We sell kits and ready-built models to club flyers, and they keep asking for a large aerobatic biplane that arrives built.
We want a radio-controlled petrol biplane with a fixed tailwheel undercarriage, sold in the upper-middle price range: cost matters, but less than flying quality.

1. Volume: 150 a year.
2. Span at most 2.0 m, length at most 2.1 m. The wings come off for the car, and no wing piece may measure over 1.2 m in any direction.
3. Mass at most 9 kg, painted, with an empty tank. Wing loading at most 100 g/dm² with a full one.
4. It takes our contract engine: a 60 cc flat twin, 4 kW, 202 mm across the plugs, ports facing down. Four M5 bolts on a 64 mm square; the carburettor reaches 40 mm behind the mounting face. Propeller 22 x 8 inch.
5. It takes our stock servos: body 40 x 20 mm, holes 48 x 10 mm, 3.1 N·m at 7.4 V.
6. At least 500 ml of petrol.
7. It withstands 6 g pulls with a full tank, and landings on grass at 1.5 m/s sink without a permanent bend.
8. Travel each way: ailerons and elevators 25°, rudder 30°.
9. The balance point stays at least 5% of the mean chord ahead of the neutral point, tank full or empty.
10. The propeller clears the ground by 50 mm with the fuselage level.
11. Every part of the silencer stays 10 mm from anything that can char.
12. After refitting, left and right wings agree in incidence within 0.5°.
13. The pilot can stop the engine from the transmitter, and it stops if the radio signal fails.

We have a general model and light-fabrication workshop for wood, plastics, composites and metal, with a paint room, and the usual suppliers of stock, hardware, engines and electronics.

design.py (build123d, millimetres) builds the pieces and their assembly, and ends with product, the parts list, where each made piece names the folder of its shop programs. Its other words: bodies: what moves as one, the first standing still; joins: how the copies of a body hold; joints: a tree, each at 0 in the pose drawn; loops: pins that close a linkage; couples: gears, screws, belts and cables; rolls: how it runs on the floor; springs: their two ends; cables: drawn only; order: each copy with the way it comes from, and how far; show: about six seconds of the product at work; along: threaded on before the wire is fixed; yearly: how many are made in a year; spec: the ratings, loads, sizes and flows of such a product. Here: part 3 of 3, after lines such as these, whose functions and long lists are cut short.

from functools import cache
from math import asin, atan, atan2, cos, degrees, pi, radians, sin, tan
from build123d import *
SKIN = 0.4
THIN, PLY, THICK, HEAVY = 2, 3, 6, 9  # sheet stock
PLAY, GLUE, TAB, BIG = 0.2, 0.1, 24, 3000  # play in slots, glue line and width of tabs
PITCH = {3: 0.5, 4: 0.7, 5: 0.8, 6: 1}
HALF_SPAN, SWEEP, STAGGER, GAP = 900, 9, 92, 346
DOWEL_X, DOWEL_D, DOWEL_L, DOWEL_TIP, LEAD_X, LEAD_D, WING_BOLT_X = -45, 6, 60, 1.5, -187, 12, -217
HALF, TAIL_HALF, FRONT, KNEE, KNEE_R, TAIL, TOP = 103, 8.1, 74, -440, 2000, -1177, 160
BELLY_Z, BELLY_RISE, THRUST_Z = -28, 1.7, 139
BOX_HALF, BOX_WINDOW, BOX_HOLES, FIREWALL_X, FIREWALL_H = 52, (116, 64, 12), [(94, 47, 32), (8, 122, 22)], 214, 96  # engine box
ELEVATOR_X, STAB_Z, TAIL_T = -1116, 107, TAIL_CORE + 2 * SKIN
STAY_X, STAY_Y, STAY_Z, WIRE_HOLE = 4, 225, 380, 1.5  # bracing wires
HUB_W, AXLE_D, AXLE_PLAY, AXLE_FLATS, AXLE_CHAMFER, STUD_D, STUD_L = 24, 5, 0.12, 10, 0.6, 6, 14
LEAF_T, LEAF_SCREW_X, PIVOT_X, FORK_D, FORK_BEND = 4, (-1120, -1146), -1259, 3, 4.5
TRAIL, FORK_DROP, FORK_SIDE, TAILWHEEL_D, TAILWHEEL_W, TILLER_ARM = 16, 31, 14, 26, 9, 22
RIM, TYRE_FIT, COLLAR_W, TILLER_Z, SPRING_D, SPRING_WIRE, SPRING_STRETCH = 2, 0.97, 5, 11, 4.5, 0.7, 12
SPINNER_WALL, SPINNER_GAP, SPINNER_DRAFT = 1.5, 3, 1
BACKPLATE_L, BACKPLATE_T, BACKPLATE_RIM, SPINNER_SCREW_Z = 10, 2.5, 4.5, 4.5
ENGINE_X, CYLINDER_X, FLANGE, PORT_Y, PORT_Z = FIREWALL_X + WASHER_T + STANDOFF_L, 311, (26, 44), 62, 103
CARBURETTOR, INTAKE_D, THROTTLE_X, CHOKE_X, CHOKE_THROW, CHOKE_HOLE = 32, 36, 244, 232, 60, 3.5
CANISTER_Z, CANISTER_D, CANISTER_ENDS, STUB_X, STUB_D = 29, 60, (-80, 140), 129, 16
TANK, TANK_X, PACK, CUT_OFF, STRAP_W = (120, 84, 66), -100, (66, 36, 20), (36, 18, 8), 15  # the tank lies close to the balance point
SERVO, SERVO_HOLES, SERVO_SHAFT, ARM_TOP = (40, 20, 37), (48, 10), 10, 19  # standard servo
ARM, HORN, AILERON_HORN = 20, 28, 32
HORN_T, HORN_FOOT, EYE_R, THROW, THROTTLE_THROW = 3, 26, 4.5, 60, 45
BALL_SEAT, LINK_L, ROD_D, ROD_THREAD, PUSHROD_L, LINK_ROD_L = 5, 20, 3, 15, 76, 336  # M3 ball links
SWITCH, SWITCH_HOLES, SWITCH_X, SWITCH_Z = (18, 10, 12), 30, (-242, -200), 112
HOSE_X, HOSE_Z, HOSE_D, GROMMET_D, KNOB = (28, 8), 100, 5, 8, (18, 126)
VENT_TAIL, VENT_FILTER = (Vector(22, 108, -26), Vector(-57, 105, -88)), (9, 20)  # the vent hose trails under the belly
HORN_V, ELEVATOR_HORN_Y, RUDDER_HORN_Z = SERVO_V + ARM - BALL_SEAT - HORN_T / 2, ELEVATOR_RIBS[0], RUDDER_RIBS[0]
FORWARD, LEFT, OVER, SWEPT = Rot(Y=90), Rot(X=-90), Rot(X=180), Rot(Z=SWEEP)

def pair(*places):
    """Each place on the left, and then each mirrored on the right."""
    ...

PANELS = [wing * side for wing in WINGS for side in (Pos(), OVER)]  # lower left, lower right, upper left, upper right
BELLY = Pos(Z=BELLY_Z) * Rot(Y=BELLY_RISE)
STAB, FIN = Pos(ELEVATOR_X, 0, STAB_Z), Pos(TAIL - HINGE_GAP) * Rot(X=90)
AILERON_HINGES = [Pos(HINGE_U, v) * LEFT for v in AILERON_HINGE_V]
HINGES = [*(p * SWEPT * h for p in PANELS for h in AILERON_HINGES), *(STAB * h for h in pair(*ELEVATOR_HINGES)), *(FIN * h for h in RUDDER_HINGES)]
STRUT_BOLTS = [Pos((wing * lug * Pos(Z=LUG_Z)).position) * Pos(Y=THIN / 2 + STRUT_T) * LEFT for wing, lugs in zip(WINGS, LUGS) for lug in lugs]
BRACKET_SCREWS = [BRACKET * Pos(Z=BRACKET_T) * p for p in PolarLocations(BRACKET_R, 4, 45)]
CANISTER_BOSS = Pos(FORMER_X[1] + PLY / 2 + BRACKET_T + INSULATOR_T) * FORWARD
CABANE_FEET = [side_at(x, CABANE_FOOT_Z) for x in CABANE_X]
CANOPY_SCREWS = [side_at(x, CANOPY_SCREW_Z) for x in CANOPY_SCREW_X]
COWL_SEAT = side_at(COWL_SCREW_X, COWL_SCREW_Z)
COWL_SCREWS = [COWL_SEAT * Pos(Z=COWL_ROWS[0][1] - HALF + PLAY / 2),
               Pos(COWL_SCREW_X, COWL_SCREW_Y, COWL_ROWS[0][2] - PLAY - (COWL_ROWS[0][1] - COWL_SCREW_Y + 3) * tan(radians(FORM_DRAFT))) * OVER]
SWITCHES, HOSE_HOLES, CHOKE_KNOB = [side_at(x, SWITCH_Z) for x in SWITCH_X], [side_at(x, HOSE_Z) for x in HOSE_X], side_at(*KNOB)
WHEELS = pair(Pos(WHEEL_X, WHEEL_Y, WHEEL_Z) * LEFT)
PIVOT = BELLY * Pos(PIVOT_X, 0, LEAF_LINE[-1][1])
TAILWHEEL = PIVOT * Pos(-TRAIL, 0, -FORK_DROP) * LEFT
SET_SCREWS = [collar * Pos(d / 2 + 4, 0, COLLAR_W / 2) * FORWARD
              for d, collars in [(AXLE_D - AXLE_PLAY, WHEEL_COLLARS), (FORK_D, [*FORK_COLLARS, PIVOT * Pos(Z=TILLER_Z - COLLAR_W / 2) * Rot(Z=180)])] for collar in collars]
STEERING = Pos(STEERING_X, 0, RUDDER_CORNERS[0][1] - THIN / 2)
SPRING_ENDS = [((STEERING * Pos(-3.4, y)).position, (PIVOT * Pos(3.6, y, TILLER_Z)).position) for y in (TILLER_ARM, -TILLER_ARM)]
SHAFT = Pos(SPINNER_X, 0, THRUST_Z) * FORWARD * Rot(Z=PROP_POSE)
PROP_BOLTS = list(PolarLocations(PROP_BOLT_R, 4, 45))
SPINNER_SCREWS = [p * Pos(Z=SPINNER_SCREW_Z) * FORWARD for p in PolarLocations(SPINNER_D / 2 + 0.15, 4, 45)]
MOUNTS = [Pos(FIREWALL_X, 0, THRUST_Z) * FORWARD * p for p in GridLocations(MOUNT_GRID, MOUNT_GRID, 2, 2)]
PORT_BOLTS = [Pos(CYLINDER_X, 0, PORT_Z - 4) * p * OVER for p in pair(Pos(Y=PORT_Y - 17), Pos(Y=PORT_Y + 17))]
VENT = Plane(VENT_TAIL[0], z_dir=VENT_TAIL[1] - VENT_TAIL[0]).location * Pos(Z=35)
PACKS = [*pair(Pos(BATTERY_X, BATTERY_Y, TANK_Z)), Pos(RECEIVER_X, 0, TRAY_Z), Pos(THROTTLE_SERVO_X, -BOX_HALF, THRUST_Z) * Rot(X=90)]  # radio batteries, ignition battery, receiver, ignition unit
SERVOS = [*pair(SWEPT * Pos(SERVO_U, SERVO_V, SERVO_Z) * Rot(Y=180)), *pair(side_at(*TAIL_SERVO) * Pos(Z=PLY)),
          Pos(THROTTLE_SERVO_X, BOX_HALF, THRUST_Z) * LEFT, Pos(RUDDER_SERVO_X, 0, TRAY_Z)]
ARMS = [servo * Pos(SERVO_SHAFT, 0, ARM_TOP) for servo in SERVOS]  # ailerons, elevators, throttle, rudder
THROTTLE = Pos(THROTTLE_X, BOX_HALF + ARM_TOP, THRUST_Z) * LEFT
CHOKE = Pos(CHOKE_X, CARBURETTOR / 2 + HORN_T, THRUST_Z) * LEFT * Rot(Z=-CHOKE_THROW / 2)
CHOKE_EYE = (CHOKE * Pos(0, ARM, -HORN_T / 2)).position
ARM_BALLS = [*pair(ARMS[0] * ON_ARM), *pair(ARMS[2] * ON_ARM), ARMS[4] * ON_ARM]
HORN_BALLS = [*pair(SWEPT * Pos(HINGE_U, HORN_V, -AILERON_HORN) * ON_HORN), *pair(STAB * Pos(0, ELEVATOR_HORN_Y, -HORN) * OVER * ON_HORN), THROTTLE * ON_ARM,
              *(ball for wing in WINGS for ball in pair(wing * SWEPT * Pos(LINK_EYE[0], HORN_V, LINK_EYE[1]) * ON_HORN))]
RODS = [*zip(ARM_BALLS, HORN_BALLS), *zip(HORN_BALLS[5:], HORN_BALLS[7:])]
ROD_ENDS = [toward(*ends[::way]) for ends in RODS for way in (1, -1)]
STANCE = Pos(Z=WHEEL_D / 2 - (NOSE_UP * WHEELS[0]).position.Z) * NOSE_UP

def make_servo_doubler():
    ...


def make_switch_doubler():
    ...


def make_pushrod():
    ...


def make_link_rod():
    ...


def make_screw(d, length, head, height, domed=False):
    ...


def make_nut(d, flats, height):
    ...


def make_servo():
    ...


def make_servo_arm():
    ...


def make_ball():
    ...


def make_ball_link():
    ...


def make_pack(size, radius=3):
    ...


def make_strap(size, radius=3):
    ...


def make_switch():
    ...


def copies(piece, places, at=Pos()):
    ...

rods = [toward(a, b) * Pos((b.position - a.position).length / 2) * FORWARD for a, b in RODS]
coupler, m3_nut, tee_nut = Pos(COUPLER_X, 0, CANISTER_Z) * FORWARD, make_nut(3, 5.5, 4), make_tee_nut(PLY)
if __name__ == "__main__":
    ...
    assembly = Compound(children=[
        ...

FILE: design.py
        PACKS[0] * make_strap((*PACK[:2], 2 * PACK[2])),  # Battery strap
        PACKS[1] * make_pack(PACK),  # Ignition battery
        PACKS[2] * make_pack(PACK),  # Receiver
        PACKS[3] * make_pack(PACK),  # Ignition unit
        *copies(make_strap(PACK), PACKS[1:]),  # Strap
        Pos(sum(SWITCH_X) / 2, SKIN + PLY - HALF, SWITCH_Z) * LEFT * make_pack(CUT_OFF, 2),  # Ignition cut-off

        Pos() * make_switch_doubler(),  # Switch doubler
        *copies(make_switch(), SWITCHES),  # Switch
        *copies(make_screw(2.2, 9.5, 4.2, 1.8, True), [switch * p for switch in SWITCHES for p in GridLocations(SWITCH_HOLES, 0, 2, 1)], Pos(Z=THIN)),  # Switch screw
        *copies(make_servo_doubler(), [servo * Pos(Z=-depth) for servo, depth in zip(SERVOS, (PLY, PLY, 0, 0, PLY, PLY))]),  # Servo doubler
        *copies(make_servo(), SERVOS),  # Servo
        *copies(make_servo_arm(), ARMS),  # Servo arm
        *copies(make_screw(2.2, 9.5, 4.2, 1.8, True), [servo * p for servo in SERVOS for p in GridLocations(*SERVO_HOLES, 2, 2)], Pos(Z=3)),  # Servo screw
        *copies(make_pushrod(), rods[:5], Pos(Z=-PUSHROD_L / 2)),  # Pushrod
        *copies(make_link_rod(), rods[5:], Pos(Z=-LINK_ROD_L / 2)),  # Link rod
        *copies(make_ball_link(), ROD_ENDS),  # Ball link
        *copies(make_nut(ROD_D, 5.5, 2.4), ROD_ENDS, Pos(LINK_L) * FORWARD),  # Lock nut
        *copies(make_ball(), [ball for ends in RODS for ball in ends]),  # Link ball
        *copies(make_screw(3, 16, 5.5, 3), ARM_BALLS, Pos(Z=3)),  # Arm screw
        *copies(m3_nut, ARM_BALLS, Pos(Z=-BALL_SEAT - HORN_T) * OVER),  # Arm nut
        *copies(make_screw(3, 16, 5.5, 3), HORN_BALLS, Pos(Z=3)),  # Horn screw
        *copies(m3_nut, HORN_BALLS, Pos(Z=-BALL_SEAT - HORN_T) * OVER),  # Horn nut
    ])
    assembly.location = STANCE


# ---- What the pieces are, how they are joined, how they move and how they go together

AHEAD, AFT, PORT, STARBOARD, ABOVE, BELOW = (1, 0, 0), (-1, 0, 0), (0, 1, 0), (0, -1, 0), (0, 0, 1), (0, 0, -1)
RED, BLUE, YELLOW = "#c42c12 paint", "#0b56a6 paint", "#f7dc0a paint"


def lot(name, count=1, k=0):
    """The k-th lot of so many copies."""
    return [f"{name}-{count * k + n + 1}" for n in range(count)]


def point(at):
    return list((STANCE * Pos(at)).position)


def way(direction, frame=Pos()):
    return list((STANCE * frame * Pos(direction)).position - (STANCE * frame).position)


def made(material, finish, *names, **more):
    return {name: {"folder": name.lower().replace(" ", "_"), "material": material, "finish": finish, **more} for name in names}


def threads(d, length, *places, male=False):
    """Metric coarse threads that run along the z of each place."""
    return [{"male": male, "d": d, "pitch": PITCH[d], "from": list(p.position), "to": list((p * Pos(Z=length)).position)} for p in places]


def bought(what, *names, **more):
    return {name: {"bought": what, **more} for name in names}


def joined(how, first, *others):
    return [[first, other, how] for other in others]


def put(names, direction=ABOVE, travel=60, frame=Pos()):
    return {"put": [names] if isinstance(names, str) else names, "from": way(direction, frame), "travel": travel}


def fit(name, places, direction=ABOVE, travel=30):
    return [put(copy, direction, travel, place) for copy, place in zip(lot(name, len(places)), places)]


def led(names, *moves):
    return {"put": [names] if isinstance(names, str) else names, "path": [way(move) for move in moves]}


def hinge(name, place, on="airframe", **more):
    return {"name": name, "type": "hinge", "on": on, "moves": name, "at": point(place.position), "axis": way(ABOVE, place), **more}


def cable(d, finish, *points, ends=("airframe", "airframe")):
    ways = [(Vector(b) - Vector(a)).normalized() for a, b in zip([points[0], *points], [*points[1:], points[-1]])]
    owners = [ends[0], *["airframe"] * (len(points) - 2), ends[1]]
    return {"d": d, "finish": finish, "through": [[body, point(p), way(w)] for body, p, w in zip(owners, points, ways)]}


AILERONS = [f"{wing} {side} aileron" for wing in ("lower", "upper") for side in ("left", "right")]
ELEVATORS = ["left elevator", "right elevator"]
DRIVES = [f"{name} servo" for name in ["left aileron", "right aileron", *ELEVATORS, "throttle", "rudder"]]
DRIVEN = [*AILERONS[:2], *ELEVATORS, "throttle", *AILERONS]
TAIL_FORKS, TAIL_EYES = (lot(name, len(HINGES))[len(PANELS) * len(AILERON_HINGES):] for name in ("Hinge fork", "Hinge eye"))
bodies, joins, groups, loops = {"airframe": []}, [], {}, []
THROWS, RUDDER_THROW = [*[THROW] * 4, THROTTLE_THROW, THROW], degrees(asin(ARM / HORN * sin(radians(THROW))))
CHOKE_PULL = 2 * ARM * sin(radians(CHOKE_THROW / 2))
# A servo's range ends where the transmitter sets it, and its motor holds the arm only under power
joints = [hinge(name, ARMS[k], range=[-THROWS[k], THROWS[k]], holds_by=[f"Servo-{k + 1}", f"Servo arm-{k + 1}"]) for k, name in enumerate(DRIVES)]

for k, (panel, aileron) in enumerate(zip(PANELS, AILERONS)):
    upper, side = divmod(k, 2)
    wing, swept, n = ("Lower", "Upper")[upper], panel * SWEPT, k + 1
    skin, caps = f"{wing} {('left', 'right')[side]} skin-1", lot(f"{wing} spar cap", 2, side)
    web, rear, root, edge, sleeve = (f"{wing} {name}-{side + 1}" for name in ("web", "rear spar", "root rib", "trailing edge", "sleeve"))
    inner = lot("Rib A", upper, side) + [f"Rib {letter}-{n}" for letter in "BCD"]
    light, hard = (lot("Rib", 6, k - 2), lot("Hard rib", 1, k + 4)) if upper else (lot("Rib", 4, k + 3), lot("Hard rib", 3, k))
    outer = [*light[:-3], *hard, *light[-3:]]  # from the root out
    plate = [] if upper else [f"Servo plate-{n}", f"Servo doubler-{n}"]
    forks, eyes, wing_blocks, aileron_blocks = (lot(name, 4, k) for name in ("Hinge fork", "Hinge eye", "Wing hinge block", "Aileron hinge block"))
    tabs, pockets, cheeks = (lot(name, 2, 2 * side + upper) for name in ("Strut lug", "Lug pocket", "Lug cheek"))
    joins += [*joined("glue", web, *inner, *outer, *caps), *joined("glue", skin, *inner, *outer, *caps, rear, f"Tip rib-{n}", *wing_blocks), *joined("glue", rear, edge, *forks, *wing_blocks),
              *joined("glue", root, *caps, rear, edge), *joined("glue", sleeve, root, *inner, f"Sleeve plug-{n}"), *joined("glue", outer[3], *tabs, *pockets),
              *([*both, "glue"] for both in zip(forks + eyes + tabs + pockets, wing_blocks + aileron_blocks + 2 * cheeks))]
    groups[f"sleeve {n}"] = [put(sleeve), put(f"Sleeve plug-{n}", PORT, frame=panel)]
    if not upper:
        groups[f"root {n}"] = [put(root), put(f"Root nut-{n}", PORT, frame=panel)]
    groups[f"panel {n}"] = [put(web), put(inner + outer, frame=panel), put(f"Tip rib-{n}", PORT, frame=panel), put(caps[0], frame=panel), put(caps[1], BELOW, frame=panel),
                            put(rear, AFT), put(wing_blocks), put(forks + eyes, AFT, frame=swept),  # the hinges dowel spar and blocks while their glue is wet
                            *map(put, plate, (BELOW, ABOVE)), put(pockets), put(cheeks),
                            put(root if upper else f"@root {n}", STARBOARD, frame=panel), put(f"@sleeve {n}", STARBOARD, 350, panel)]
    if not upper:
        joins += [*joined("glue", *plate, *outer[1:3]), *joined("glue", f"Dowel-{n}", root, inner[0]), [root, f"Root nut-{n}", "press"]]
        groups[f"panel {n}"] += [put(f"Dowel-{n}", STARBOARD, 80, panel)]
    groups[f"panel {n}"] += [put(skin, PORT, 1000, swept),  # the skin is wrapped on from the nose
                             put(edge, AFT), put(tabs, BELOW if upper else ABOVE), put(f"@{aileron}", AFT, 100, swept)]
    ribs = [*lot("Riblet", 5, k), *aileron_blocks, f"{('Aileron', 'Link')[upper]} horn-{side + 1}"]
    faces = [f"Aileron top skin-{n}", f"Aileron {('bottom', 'inner')[upper]} skin-{side + 1}"]
    bodies[aileron] = [f"Aileron spar-{n}", *ribs, *faces, *eyes]
    joins += [*joined("glue", *bodies[aileron]), *joined("glue", faces[0], *ribs), *joined("glue", faces[1], *ribs)]
    groups = {aileron: [put(f"Aileron spar-{n}"), put(ribs, AFT, frame=swept), put(faces[0]), put(faces[1], BELOW)], **groups}
    joints.append(hinge(aileron, HINGES[4 * k], range=[-40, 40]))  # the rods give a little less, and more one way than the other

for k, (elevator, outboard) in enumerate(zip(ELEVATORS, (PORT, STARBOARD))):
    frame, spar_, horn_, *faces = (f"Elevator {name}-{k + 1}" for name in ("frame", "spar", "horn", "top skin", "bottom skin"))
    bodies[elevator] = [frame, spar_, horn_, *faces, *TAIL_EYES[3 * k:][:3]]
    joins += joined("glue", *bodies[elevator])
    groups[elevator] = [put(frame), put(horn_, BELOW), put(spar_), put(faces[0]), put(faces[1], BELOW)]
    joints.append(hinge(elevator, STAB * LEFT, range=[-36, 41]))  # what the rod gives; unhooked it swings on to its bevel
    wheel = ("left wheel", "right wheel")[k]
    bodies[wheel] = [f"Wheel hub-{k + 1}", f"Tyre-{k + 1}"]
    joins.append([*bodies[wheel], "press"])
    groups[wheel] = [put(name, outboard) for name in bodies[wheel]]
    joints.append(hinge(wheel, WHEELS[k]))

bodies |= {name: [f"Servo arm-{k + 1}", *lot("Arm screw", 5)[k:k + 1], *lot("Arm nut", 5)[k:k + 1]] for k, name in enumerate(DRIVES)}
bodies |= {"rudder": ["Rudder frame-1", "Rudder spar-1", "Rudder horn-1", "Steering horn-1", *lot("Rudder skin", 2), *TAIL_EYES[6:]],
           "fork": ["Fork-1", "Tiller-1", "Wheel retainer-1", *lot("Fork collar", 2), *lot("Set screw", 5)[2:]], "tailwheel": ["Tailwheel hub-1", "Tail tyre-1"], "throttle": ["Throttle lever-1"],
           "choke": ["Choke lever-1"], "choke knob": ["Choke knob-1"],
           "propeller": ["Engine hub-1", "Backplate-1", "Propeller-1", "Prop washer-1", "Spinner-1", *lot("Prop bolt", 4), *lot("Spinner screw", 4)]}
joints += [hinge("rudder", FIN * LEFT, range=[-RUDDER_THROW, RUDDER_THROW]), hinge("throttle", THROTTLE, range=[-THROTTLE_THROW, THROTTLE_THROW]), hinge("propeller", SHAFT),
           hinge("choke", CHOKE, range=[0, CHOKE_THROW], holds_by=["Engine-1", "Choke lever-1"]), hinge("choke knob", CHOKE_KNOB, type="slide", range=[0, CHOKE_PULL]),
           hinge("fork", PIVOT, range=[-45, 45]), hinge("tailwheel", TAILWHEEL, "fork")]  # a knock turns the fork further against its springs
for k, name in enumerate(DRIVEN):
    bodies[name] += [f"Horn screw-{k + 1}", f"Horn nut-{k + 1}"]

for k, (driver, driven, rod) in enumerate(zip([*DRIVES[:5], *AILERONS[:2]], [*DRIVEN[:5], *AILERONS[2:]], lot("Pushrod", 5) + lot("Link rod", 2))):
    name, links, balls, nuts = f"{driven} rod", lot("Ball link", 2, k), lot("Link ball", 2, k), lot("Lock nut", 2, k)
    bodies[name] = [rod, *links, *nuts]
    bodies[driver].append(balls[0])
    bodies[driven].append(balls[1])
    joints.append(hinge(name, RODS[k][0], driver, type="ball", range={"tilt": [-15, 15], "lean": [-15, 15], "turn": [-70, 70]}))
    loops.append({"between": [name, driven], "type": "ball", "at": point(RODS[k][1].position), "axis": way(ABOVE, RODS[k][1])})
    groups[name] = [put(rod), *(put(names, AFT, 30, ROD_ENDS[2 * k + end]) for end in (0, 1) for names in (nuts[end], [links[end], balls[end]]))]

FORMERS = [*(f"Former {n}-1" for n in range(1, 7)), "Hatch former-1"]
COWL_PIECES = ["Baffle floor-1", "Baffle-1", "Crown tape-1", "Chin tape-1"]
for k, side in enumerate(("Left", "Right")):
    joins += [*joined("glue", f"{side} frame-1", *FORMERS, f"{side} side-1", f"Longeron-{k + 1}", "Tunnel roof-1", "Gear plate-1", "Tail block-1", "Belly-1", "Front deck-1",
                      "Turtle deck-1", "Stern post-1", f"Screw block-{k + 9}", *lot("Stabiliser skin", 2)), *joined("press", f"{side} frame-1", *lot("Cabane nut", 2, k)),
              *joined("glue", f"Box side-{k + 1}", *FORMERS[:2], "Tunnel roof-1", "Tank tray-1", "Firewall-1", "Gear plate-1", "Box floor-1", "Box roof-1", *lot("Corner block", 4)[k::2]),
              *joined("glue", f"{side} cowl-1", *COWL_PIECES),
              *joined("glue", f"{side} side-1", f"Servo doubler-{k + 3}", f"Cowl washer-{k + 1}"), ["Belly-1", f"Cowl pad-{k + 1}", "glue"]]
    groups[f"frame {k + 1}"] = [put(f"{side} frame-1"), put([f"Screw block-{k + 9}", *lot("Cabane nut", 2, k)], (STARBOARD, PORT)[k])]
groups["frame 1"].append(put("Switch doubler-1", STARBOARD))
joins += [*joined("glue", "Belly-1", *lot("Longeron", 2), "Tail block-1", *lot("Screw block", 2, 3)), *joined("glue", "Front deck-1", *FORMERS[:2], FORMERS[6]),
          *joined("glue", "Turtle deck-1", *FORMERS[3:6], *lot("Fin skin", 2)), *joined("glue", "Tunnel roof-1", *FORMERS[:2]), *joined("glue", "Radio tray-1", *FORMERS[2:4], "Servo doubler-6"),
          *joined("glue", "Gear plate-1", FORMERS[0], *lot("Corner block", 2)), *joined("press", "Gear plate-1", *lot("Leg nut", 4)),
          *joined("glue", FORMERS[0], "Box floor-1", "Box roof-1", *lot("Corner block", 2, 1)), *joined("glue", "Tank tray-1", FORMERS[1], FORMERS[6]),
          *joined("glue", "Canopy frame-1", "Canopy-1", *lot("Screw block", 6)), ["Box side-1", "Servo doubler-5", "glue"],
          *joined("glue", "Stabiliser frame-1", *lot("Stabiliser skin", 2), *lot("Stabiliser nosing", 2), "Centre nosing-1", *TAIL_FORKS[:6]),
          *joined("glue", "Fin frame-1", *lot("Fin skin", 2), "Fin nosing-1", "Stabiliser skin-1", "Tail block-1", "Stern post-1", *TAIL_FORKS[6:]),
          ["Left cowl-1", "Right cowl-1", "glue"], [*COWL_PIECES[:2], "glue"], *joined("glue", *bodies["rudder"]), ["Tail leg-1", "Fork bush-1", "press"], [*bodies["tailwheel"], "press"],
          *joined("clamp", "Coupler-1", *lot("Spring clip", 2)), ["Wheel retainer-1", "Fork-1", "clamp"], *joined("glue", "Left frame-1", "Switch doubler-1", "Choke guide-1"),
          ["Header wrap-1", "Header-1", "tie"], ["Right frame-1", "Ignition cut-off-1", "glue"],  # on double-sided foam tape
          ["Tunnel roof-1", "Tunnel foil-1", "glue"], ["Box floor-1", "Box foil-1", "glue"], *joined("press", "Left frame-1", *lot("Grommet", 2)), ["Grommet-2", "Filler plug-1", "press"]]
joins += joined("press", "Coupler-1", "Header-1", "Canister-1")  # pushed on by hand, then squeezed onto both pipes by the spring clips
STRAPPED = {"Battery strap-1": [*lot("Radio battery", 2), "Tank tray-1"], "Strap-1": ["Ignition battery-1", "Tank tray-1"], "Strap-2": ["Receiver-1", "Radio tray-1"],
            "Strap-3": ["Ignition unit-1", "Box side-2"], **{strap: ["Tank-1", "Tank tray-1"] for strap in lot("Tank strap", 2)}}
for strap, held in STRAPPED.items():
    joins += joined("tie", strap, *held)  # led through two slots and closed by its hooks and loops

groups |= {
    "engine box": [put("Box floor-1"), put("Box foil-1", BELOW), put("Firewall-1", AHEAD), put("Box roof-1"), put("Box side-1", PORT), put("Servo doubler-5", STARBOARD, 120),
                   put("Box side-2", STARBOARD), put("Gear plate-1", BELOW), put(lot("Leg nut", 4)), put(lot("Corner block", 2), AHEAD, 120)],
    "tank bay": [put("Tunnel roof-1"), put("Tunnel foil-1", BELOW), put(FORMERS[0], AHEAD), put(FORMERS[1], AFT),
                 put("Silencer bracket-1", AHEAD), *fit("Bracket screw", BRACKET_SCREWS), *fit("Bracket nut", BRACKET_SCREWS, BELOW), put("Tank tray-1", AFT, 80), put(FORMERS[6], AFT),
                 put("@engine box", AHEAD, 160), put("Corner block-3", PORT), put("Corner block-4", STARBOARD)],
    "radio bay": [put("Radio tray-1"), put("Servo doubler-6", BELOW), put(FORMERS[2], AHEAD), put(FORMERS[3], AFT)],
    "engine": [put(["Engine-1", "Engine hub-1", "Throttle lever-1", "Choke lever-1"]), put("Header-1", BELOW), *fit("Header washer", PORT_BOLTS), *fit("Header bolt", PORT_BOLTS),
               {"put": ["Header wrap-1"], "in_place": "wound"}, put("Coupler-1", AFT), put(lot("Spring clip", 2), AFT)],
    "stabiliser": [put("Stabiliser frame-1"), put(lot("Stabiliser nosing", 2), AHEAD), put("Centre nosing-1", AHEAD), put("Stabiliser skin-1"), put("Stabiliser skin-2", BELOW)],
    "fin": [put("Fin frame-1"), put("Fin nosing-1"), put("Fin skin-1", STARBOARD), put("Fin skin-2", PORT)],
    "rudder": [put("Rudder frame-1"), put("Rudder horn-1", AHEAD), put("Rudder spar-1", AHEAD), put(TAIL_FORKS[6:] + TAIL_EYES[6:], AHEAD),  # the hinges dowel the spar while its glue is wet
               put(lot("Rudder skin", 2), AFT, 300), put("Steering horn-1", BELOW)],
    "tailwheel": [put(name, PORT) for name in bodies["tailwheel"]],
    "tail leg": [put("Tail leg-1"), *(put(name, BELOW, frame=PIVOT) for name in ("Fork bush-1", "Fork collar-1", "Fork-1")), put("Tiller-1", frame=PIVOT),
                 *(put(name, STARBOARD) for name in ("Wheel retainer-1", "@tailwheel", "Fork collar-2")), *fit("Set screw", SET_SCREWS)[2:]],
    "cowl": [put("Left cowl-1"), *(put(name, STARBOARD, 140) for name in [*COWL_PIECES, "Right cowl-1"])],  # the tapes are laid wet in the joined halves
    "canopy": [put("Canopy frame-1"), put(lot("Screw block", 6), BELOW), put("Canopy-1")]}

# Machine screws that have no lock nut, lock washer or spring washer go in with thread locker
order = [
    *({"group": name, "steps": steps} for name, steps in groups.items()),
    put("@tank bay"), put("@radio bay"), put(FORMERS[4:6]), put("@frame 1", PORT), put("@frame 2", STARBOARD),  # the formers stand in a jig until then
    put(lot("Longeron", 2), BELOW), put(["Tail block-1", *lot("Screw block", 2, 3)], BELOW, frame=BELLY), put("Stern post-1", travel=150), put("Insulator-1", AHEAD, 350), put("Canister-1", AHEAD, 350),
    *(put(name, AFT, 30) for name in ("Insulator-2", "Retaining washer-1", "Canister bolt-1")), put(lot("Engine washer", 4), AHEAD), put(lot("Standoff", 4), AHEAD), put("@engine", AHEAD, 150),
    put(lot("Engine bolt", 4), AHEAD, 200),
    *(led(name, (-40, 0, 0), (0, -mount.position.Y, 0), (0, 0, 120)) for name, mount in zip(lot("Engine washer", 4, 1) + lot("Engine nut", 4), 2 * MOUNTS)),
    put("Left side-1", PORT), put("Right side-1", STARBOARD), put("Belly-1", BELOW),
    put("Servo doubler-3", PORT), put("Servo doubler-4", STARBOARD), put(lot("Grommet", 2), PORT), put(["Filler plug-1", "Vent filter-1"], PORT), put(["Choke guide-1", "Choke knob-1"], PORT),
    put("Front deck-1"), put("Turtle deck-1", travel=150), put("@stabiliser", PORT, 450), put("@fin", travel=300),
    put(TAIL_FORKS[:6] + TAIL_EYES[:6], AFT), put("@left elevator", AFT, 150), put("@right elevator", AFT, 150), put("@rudder", AFT, 100),
    put("@tail leg", BELOW), put(lot("Tail screw", 2), BELOW, frame=BELLY), put("Steering spring-1", PORT), put("Steering spring-2", STARBOARD),
    put("Undercarriage-1", BELOW), put(lot("Leg bolt", 4), BELOW), *fit("Axle", WHEELS), *fit("Axle nut", WHEELS, BELOW), put("@left wheel", PORT), put("@right wheel", STARBOARD),
    *fit("Wheel collar", WHEELS), *fit("Set screw", SET_SCREWS[:2]), put(lot("Switch", 2), PORT), put(lot("Switch screw", 4), PORT),

    led("Tank-1", (0, 0, 10), (-150, 0, 0), (0, 0, 150)), *(led(name, (0, 0, 32), (-85, 0, 0), (0, 0, 120)) for name in [*lot("Radio battery", 2), "Ignition battery-1"]),
    put(["Receiver-1", "Ignition cut-off-1"], travel=150), put("Ignition unit-1", STARBOARD), {"put": list(STRAPPED), "in_place": "tied"},
    put("Joiner-1", PORT, 500), put("@panel 1", PORT, 300), put("@panel 2", STARBOARD, 300), led("Wing bolt-1", (0, -25, 0), (0, 0, 220)), led("Wing bolt-2", (0, 25, 0), (0, 0, 220)),
    *(step for k, servo in enumerate(SERVOS) for step in (put([f"Servo-{k + 1}", f"Servo arm-{k + 1}"], frame=servo), put(lot("Servo screw", 4, k), frame=servo))),
    *(put(f"@{name} rod", (a.z_axis.direction + b.z_axis.direction).normalized()) for name, (a, b) in zip(DRIVEN, RODS[:5])), *fit("Arm screw", ARM_BALLS),
    *({"put": [nut], "path": [way((0, 0, -6), ball), way((ball.position - arm.position) * 2 - ball.z_axis.direction * 5)]} for nut, ball, arm in zip(lot("Arm nut", 5), ARM_BALLS, ARMS)),
    {"group": "upper wing", "steps": [put("@panel 3"), put("Joiner-2", STARBOARD, 400), put("@panel 4", STARBOARD, 400)]},
    put("Cabane-1", PORT), put("Cabane-2", STARBOARD), *fit("Cabane lock washer", pair(*CABANE_FEET)), *fit("Cabane screw", pair(*CABANE_FEET)),
    put("@upper wing"), put(lot("Keel bolt", 2), PORT), put(lot("Keel nut", 2), STARBOARD),

    put("Strut-1", PORT, 350, SWEPT), put("Strut-2", PORT, 350, OVER * SWEPT), *fit("Strut bolt", pair(*STRUT_BOLTS)), *fit("Strut nut", pair(*STRUT_BOLTS), BELOW),
    *(put(f"@{name} rod", frame=ball) for name, ball in zip(AILERONS[2:], HORN_BALLS[7:])), *fit("Horn screw", HORN_BALLS, travel=18), *fit("Horn nut", HORN_BALLS, BELOW, 10),
    *fit("Cowl washer", pair(COWL_SEAT)), put(lot("Cowl pad", 2), BELOW), put("@cowl", AHEAD, 400), *fit("Cowl screw", pair(*COWL_SCREWS)),
    *(put(names, AHEAD) for names in ("Backplate-1", "Propeller-1", "Prop washer-1", lot("Prop bolt", 4), "Spinner-1")),
    *fit("Spinner screw", [SHAFT * p for p in SPINNER_SCREWS]), led("@canopy", (0, 0, 45), (0, 250, 0)), *fit("Canopy screw", pair(*CANOPY_SCREWS))]

HOSE, LEAD = (HOSE_D, "#e0d090 plastic"), (2.5, "black rubber")
cables = [
    cable(*HOSE, (-33, -3, 117), (47, 0, 122), (200, 0, 129), (224, 0, 129)),  # fuel feed
    cable(*HOSE, (-33, 4, 123), (-10, 8, 122), (10, 30, 119), (20, 55, 112), (28, 82, 101), (28, 96, 100), (28, 107, 100), (28, 113, 98), (27, 116, 80), VENT_TAIL[0], VENT.position, VENT_TAIL[1]),  # vent
    cable(*HOSE, (-33, 4, 111), (-14, 8, 111), (0, 28, 111), (0, 52, 111), (-14, 66, 104), (6, 78, 100), (8, 91, 100)),  # filler, with slack to pull it out
    cable(3, "black plastic", (18, 81, 126), (18, 74, 126), (24, 42, 124), (47, 18, 122), (190, CHOKE_EYE.Y, 119), (FIREWALL_X, CHOKE_EYE.Y, 119), CHOKE_EYE, ends=("choke knob", "choke")),  # choke
    cable(*LEAD, (-166, 62, 99), (-200, 66, 102), (-247, 91, 110)),  # first battery to the radio switch
    cable(*LEAD, (-166, 62, 116), (-200, 66, 116), (-247, 91, 114)),  # second battery to the radio switch
    cable(*LEAD, (-240, 91, 112), (-268, 50, 118), (-348, 16, 102), (-362, 10, 88)),  # radio switch to receiver
    cable(*LEAD, (-166, -62, 99), (-180, -50, 96), (-180, 50, 90), (-196, 91, 110)),  # ignition battery to its switch
    cable(*LEAD, (-204, 91, 110), (-185, 50, 86), (-185, -50, 88), (-203, -95, 108)),  # ignition switch to cut-off
    cable(*LEAD, (-362, -10, 88), (-268, -60, 110), (-239, -95, 112)),  # receiver to cut-off, which opens on command or when the radio's pulses or power fail
    cable(*LEAD, (-203, -95, 116), (-170, -82, 128), (-95, -76, 128), (47, -76, 126), (70, -74, 128), (103, -62, 135)),  # cut-off to ignition unit
    cable(*LEAD, (169, -62, 153), (205, -60, 178), (236, -48, 186), (268, -8, 185), (300, 0, 172), (340, 0, 171)),  # shaft sensor
    cable(5, "black rubber", (169, -62, 130), (230, -72, 130), (280, -96, 137), (CYLINDER_X - 9, -96, THRUST_Z)),  # right spark plug
    cable(5, "black rubber", (169, -62, 142), (205, -66, 152), (238, -58, 178), (250, -20, 194), (254, 30, 193), (266, 76, 178), (284, 97, 150), (CYLINDER_X - 9, 96, THRUST_Z)),  # left spark plug
    cable(*LEAD, (116, 35, 139), (75, 12, 126), (47, 9, 122), (-20, 0, 156), (-170, 0, 160), (-268, 0, 110), (-362, 0, 88)),  # throttle servo
    cable(*LEAD, (-460, 0, 56), (-446, 28, 74), (-428, 10, 85))]  # rudder servo
for s in 1, -1:
    above, below = ((STAB * Pos(STAY_X, STAY_Y * s, z)).position for z in (TAIL_T / 2, -TAIL_T / 2))
    cables += [
        cable(1, "steel", (ARMS[5] * Pos(0, ARM * s, -1.5)).position, (FIN.position.X, HORN * s, RUDDER_HORN_Z), ends=("rudder servo", "rudder")),  # pull-pull wire
        cable(SPRING_WIRE, "steel", (STEERING * Pos(Y=TILLER_ARM * s)).position, (PIVOT * Pos(0, TILLER_ARM * s, TILLER_Z)).position, ends=("rudder", "fork")),  # the springs' hooks
        cable(0.8, "steel", (FIN * Pos(STAY_X, STAY_Z, -TAIL_T / 2 * s)).position, above),  # upper stay
        cable(0.8, "steel", below, *((BELLY * Pos(LEAF_SCREW_X[0], y * s, -LEAF_T - 0.5)).position for y in (14, 3))),  # lower stay, looped under a tail screw
        cable(*LEAD, (-200, 481 * s, 0), (-228, 450 * s, 0), (-220, 300 * s, 0), (LEAD_X, 115 * s, 0), (LEAD_X, 88 * s, 0), (-268, 70 * s, 45), (-340, 64 * s, 85), (-375, 18 * s, 85)),  # aileron servo
        cable(*LEAD, (-1007, 12 * s, 76), (-745, 10 * s, 100), (-557, 42 * s, 100), (-440, 40 * s, 85), (-415, 18 * s, 85))]  # elevator servo

product = {
    "name": "Radio-controlled aerobatic biplane", "yearly": 150,
    "pieces": {  # paint and varnish go on after the gluing, though each piece lists its own
        **made("plywood", "plywood", "Left frame", "Right frame", "Tail block", *(f"Former {n}" for n in range(1, 5)), "Tunnel roof", "Radio tray", "Gear plate", "Box side", "Box floor", "Box roof",
               "Firewall", "Canopy frame", "Screw block", "Lower root rib", "Upper root rib", "Rib A", "Rib B", "Rib C", "Rib D", "Hard rib", "Lower web", "Upper web", "Servo plate",
               "Sleeve plug", "Switch doubler", "Hatch former", "Tank tray", "Baffle", "Baffle floor", "Wing hinge block", "Aileron hinge block", "Lug pocket", "Lug cheek"),
        **made("plywood", RED, "Belly", "Lower left skin", "Lower right skin", "Riblet", "Stabiliser skin", "Elevator top skin", "Elevator bottom skin"),
        **made("plywood", BLUE, "Front deck", "Upper left skin", "Upper right skin", "Tip rib", "Aileron inner skin", "Aileron bottom skin", "Aileron top skin", "Fin skin", "Rudder skin"),
        **made("plywood", YELLOW, "Left side", "Right side", "Strut", "Servo doubler"),
        **made("balsa", YELLOW, "Stabiliser frame", "Elevator frame"), **made("balsa", BLUE, "Fin frame", "Rudder frame"),
        **made("balsa", "spruce", "Former 5", "Former 6", "Rib"),  # bare, and as pale as spruce
        **made("spruce", "spruce", "Longeron", "Lower spar cap", "Upper spar cap", "Lower rear spar", "Upper rear spar", "Corner block", "Stern post"),
        **made("cedar", BLUE, "Lower trailing edge", "Upper trailing edge", "Aileron spar", "Fin nosing", "Rudder spar"),
        **made("cedar", RED, "Centre nosing", "Stabiliser nosing"), **made("cedar", YELLOW, "Elevator spar"), **made("beech", "beech", "Dowel"),
        **made("ABS", YELLOW, "Left cowl", "Right cowl"), **made("ABS", BLUE, "Turtle deck"), **made("PETG", "clear", "Canopy", "Cowl washer"),
        **made("phenolic laminate", "black plastic", "Aileron horn", "Link horn", "Elevator horn", "Rudder horn", "Steering horn", "Lower sleeve", "Upper sleeve"),
        **made("PA6", "white plastic", "Wheel hub", "Tailwheel hub"), **made("PTFE", "white plastic", "Coupler"),
        **made("aluminium 7075-T6", "aluminium", "Undercarriage"), **made("aluminium 6061-T6", "aluminium", "Cabane", "Tiller", "Standoff", "Engine washer", "Prop washer"),
        **made("aluminium 5052-H32", "aluminium", "Strut lug", "Tunnel foil", "Box foil"), **made("aluminium 7075-T6", "aluminium", "Joiner", "Tail leg"), **made("brass C360", "brass", "Fork bush"),
        **made("stainless steel 304", "stainless steel", "Steering spring", "Silencer bracket"), **made("stainless spring steel 301", "stainless steel", "Fork"), **made("alloy steel 42CrMo4", "zinc steel", "Axle"),
        **made("stainless steel 304", "stainless steel", "Pushrod", threads=threads(3, ROD_THREAD, Pos(), Pos(Z=PUSHROD_L) * OVER, male=True)),
        **made("stainless steel 304", "stainless steel", "Link rod", threads=threads(3, ROD_THREAD, Pos(), Pos(Z=LINK_ROD_L) * OVER, male=True)),
        **bought(ENGINE := "60 cc flat-twin two-stroke petrol engine with carburettor, 4 kW", "Engine", finish="aluminium", grams=1450,
                 threads=threads(4, -11, *(Pos(Z=4 - THRUST_Z) * bolt for bolt in PORT_BOLTS))),
        **bought(ENGINE, "Engine hub", finish="aluminium", grams=65, threads=threads(5, -14, *PROP_BOLTS)), **bought(ENGINE, "Throttle lever", "Choke lever", finish="steel", grams=3),
        **bought("Bowden choke cable with pull knob", "Choke guide", "Choke knob", finish="black plastic", grams=7),
        **bought("beech propeller 22 x 8 inch, balanced", "Propeller", finish="beech", material="beech"),
        **bought("spinner cone 100 mm", "Spinner", finish="white plastic", material="PA6"),
        **bought("spinner backplate 100 mm", "Backplate", finish="aluminium", material="aluminium 6061-T6", threads=threads(3, -BACKPLATE_RIM, *(p * Pos(Z=-SPINNER_WALL - PLAY) for p in SPINNER_SCREWS))),
        **bought("woven glass-fibre exhaust wrap 550 C", "Header wrap", finish="#d8d0b8 fabric", material="fabric", grams=20),  # without the steel ties at its ends
        **bought("glass-fibre tape 25 mm", "Crown tape", "Chin tape", finish="white fabric", material="glass", grams=4),
        **bought("two-into-one exhaust header 25 mm", "Header", finish="blackened steel", material="stainless steel 304", grams=120),
        **bought("canister silencer 60 x 220, front outlet", "Canister", finish="steel", grams=240, threads=threads(4, 9, CANISTER_BOSS)),
        **bought("PTFE shoulder washer 16 x 4.3 x 3", "Insulator", finish="white plastic", material="PTFE"),  # shoulders trimmed to the bracket
        **bought("spring hose clip 30", "Spring clip", finish="steel", grams=6), **bought("push-on retaining clip 3 mm", "Wheel retainer", finish="steel"),
        **bought("petrol tank 600 ml with stopper and weighted pickup", "Tank", finish="white plastic", material="HDPE", grams=90),
        **bought("grommet 5 x 8 x 3.5", "Grommet", finish="black rubber", material="rubber NBR"), **bought("barbed fuel filler plug", "Filler plug", finish="aluminium", grams=1),
        **bought("in-line fuel filter 9 x 20", "Vent filter", finish="aluminium", grams=2),  # without its nipples
        **bought("hook-and-loop strap 15 mm", "Strap", "Battery strap", "Tank strap", finish="black fabric", material="fabric", grams=3, flexible=True),
        **bought("Li-ion pack 7.4 V 2000 mAh 15 A with protection board and thermistor", "Radio battery", "Ignition battery", finish="blue plastic", grams=95),
        **bought("2.4 GHz receiver, 8 channels, 7.4 V, in a foam jacket", "Receiver", finish="black plastic", grams=25),
        **bought("twin ignition unit 7.4 V", "Ignition unit", finish="aluminium", grams=170), **bought("optical ignition cut-off 7.4 V 3 A", "Ignition cut-off", finish="black plastic", grams=12),
        **bought("electronic slide switch 7.4 V 20 A with two battery inputs and charge socket", "Switch", finish="black plastic", grams=8),
        **bought(SERVO_UNIT := "standard servo 40 x 20, 7.4 V, 32 kg cm, with double arm", "Servo", finish="black plastic", grams=60),
        **bought(SERVO_UNIT, "Servo arm", finish="white plastic", grams=3),
        **bought("ball link M3", "Ball link", finish="black plastic", material="PA6", threads=threads(3, 13, Pos(7) * FORWARD)), **bought("ball link M3", "Link ball", finish="brass"),
        **bought("pin hinge 4 mm", "Hinge fork", "Hinge eye", finish="white plastic", material="PA6", grams=0.3),
        **bought("sponge rubber tyre 82 x 28", "Tyre", finish="black rubber", material="rubber", grams=45), **bought("rubber tyre 26 x 9", "Tail tyre", finish="black rubber", material="rubber"),
        **bought("pronged tee nut M4 x 3", "Root nut", "Cabane nut", finish="zinc steel", threads=threads(4, PLY + 1, Pos(Z=-1))),  # M4 x 6 with the barrel filed back to the sheet
        **bought("pronged tee nut M4 x 6", "Leg nut", finish="zinc steel", threads=threads(4, THICK + 1, Pos(Z=-1))),
        **bought("thumb screw M4 x 10 with nylon head", "Wing bolt", finish="black plastic", grams=4, threads=threads(4, -10, Pos(), male=True)),
        **bought("wheel collar 5 mm", "Wheel collar", finish="steel", threads=threads(3, 3, Pos(AXLE_D / 2, 0, COLLAR_W / 2) * FORWARD)),
        **bought("wheel collar 3 mm", "Fork collar", finish="steel", threads=threads(3, 3, Pos(FORK_D / 2, 0, COLLAR_W / 2) * FORWARD)), **bought("ISO4026 M3x4", "Set screw"),
        **bought("TAPPING 2.2x9.5", "Servo screw", "Switch screw"), **bought("TAPPING 2.9x9.5", "Canopy screw", finish="blackened steel"),
        **bought("TAPPING 2.9x13", "Cowl screw", "Tail screw", finish="blackened steel"),
        **bought("ISO4762 M3x12", "Strut bolt", "Bracket screw"), **bought("ISO4762 M3x16", "Arm screw", "Horn screw"),
        **bought("ISO4762 M4x12", "Header bolt"), **bought("DIN137 M4", "Header washer"),
        **bought("ISO4762 M4x16", "Keel bolt", "Canister bolt"), **bought("ISO4762 M5x35", "Prop bolt"), **bought("ISO4762 M5x80", "Engine bolt"),
        **bought("ISO7380 M3x6", "Spinner screw"), **bought("ISO7380 M4x12", "Cabane screw", "Leg bolt"),
        **bought("wedge-lock washer M4, DIN 25201", "Cabane lock washer", finish="zinc steel"),  # without its cams and serrations
        **bought("ISO4032 M3", "Lock nut"), **bought("ISO10511 M3", "Strut nut", "Arm nut", "Horn nut", "Bracket nut"), **bought("ISO10511 M4", "Keel nut"), **bought("ISO7040 M5", "Engine nut"), **bought("ISO7040 M6", "Axle nut"),
        **bought("ISO7089 M4", "Retaining washer"), **bought("rubber washer 9 x 3.2 x 3.5", "Cowl pad", finish="black rubber", material="rubber NBR")},
    "bodies": bodies, "joins": joins, "joints": joints, "loops": loops, "cables": cables, "order": order,
    "couples": [{"follows": "rudder", "drive": "rudder servo", "ratio": RUDDER_THROW / THROW, "cable": True},  # the mean ratio of two levers
                {"follows": "choke", "drive": "choke knob", "ratio": CHOKE_THROW / CHOKE_PULL, "cable": True},
                {"follows": "fork", "drive": "rudder", "ratio": 1, "cable": True}],  # pulled by the two springs, which give
    "springs": [{"copy": copy, "from": ["rudder", point(a)], "to": ["fork", point(b)]} for copy, (a, b) in zip(lot("Steering spring", 2), SPRING_ENDS)],
    "rolls": {"along": AHEAD, "wheels": [["left wheel", "Tyre-1"], ["right wheel", "Tyre-2"], ["tailwheel", "Tail tyre-1"]]},
    "show": [{"move": {"choke knob": CHOKE_PULL}, "seconds": 0.5},
             {"move": {"propeller": 720, "choke knob": 0, **dict(zip(DRIVES, (THROW, THROW, THROW, -THROW, -THROTTLE_THROW, THROW)))}, "seconds": 1.5},
             {"move": {"propeller": 1800, **dict(zip(DRIVES, (-THROW, -THROW, -THROW, THROW, 0, -THROW)))}, "seconds": 2, "steady": True},
             {"move": {"propeller": 2520, **dict(zip(DRIVES, (0, 0, 0, 0, THROTTLE_THROW, 0)))}, "seconds": 1, "steady": True},
             {"move": {"propeller": 4320, "roll": 600}, "seconds": 2, "steady": True}],
    "spec": {"size": [1900, 2 * HALF_SPAN, None], "grams": 9000, "volts": 7.4,
             "work": [{"drive": DRIVES[k], "by": "motor", "out": out, "travel": swing, "newtons": moment, "rated": 3140}
                      for k, out, swing, moment in [(0, AILERONS[0], 60, 1400), (2, ELEVATORS[0], 70, 700), (5, "rudder", 70, 2000)]],
             "flows": [{"of": "exhaust gas", "bar": 0.2, "in": point((CYLINDER_X, PORT_Y, PORT_Z - 6)), "out": point((STUB_X, 0, CANISTER_Z - 50)), "bore": 12}]}}
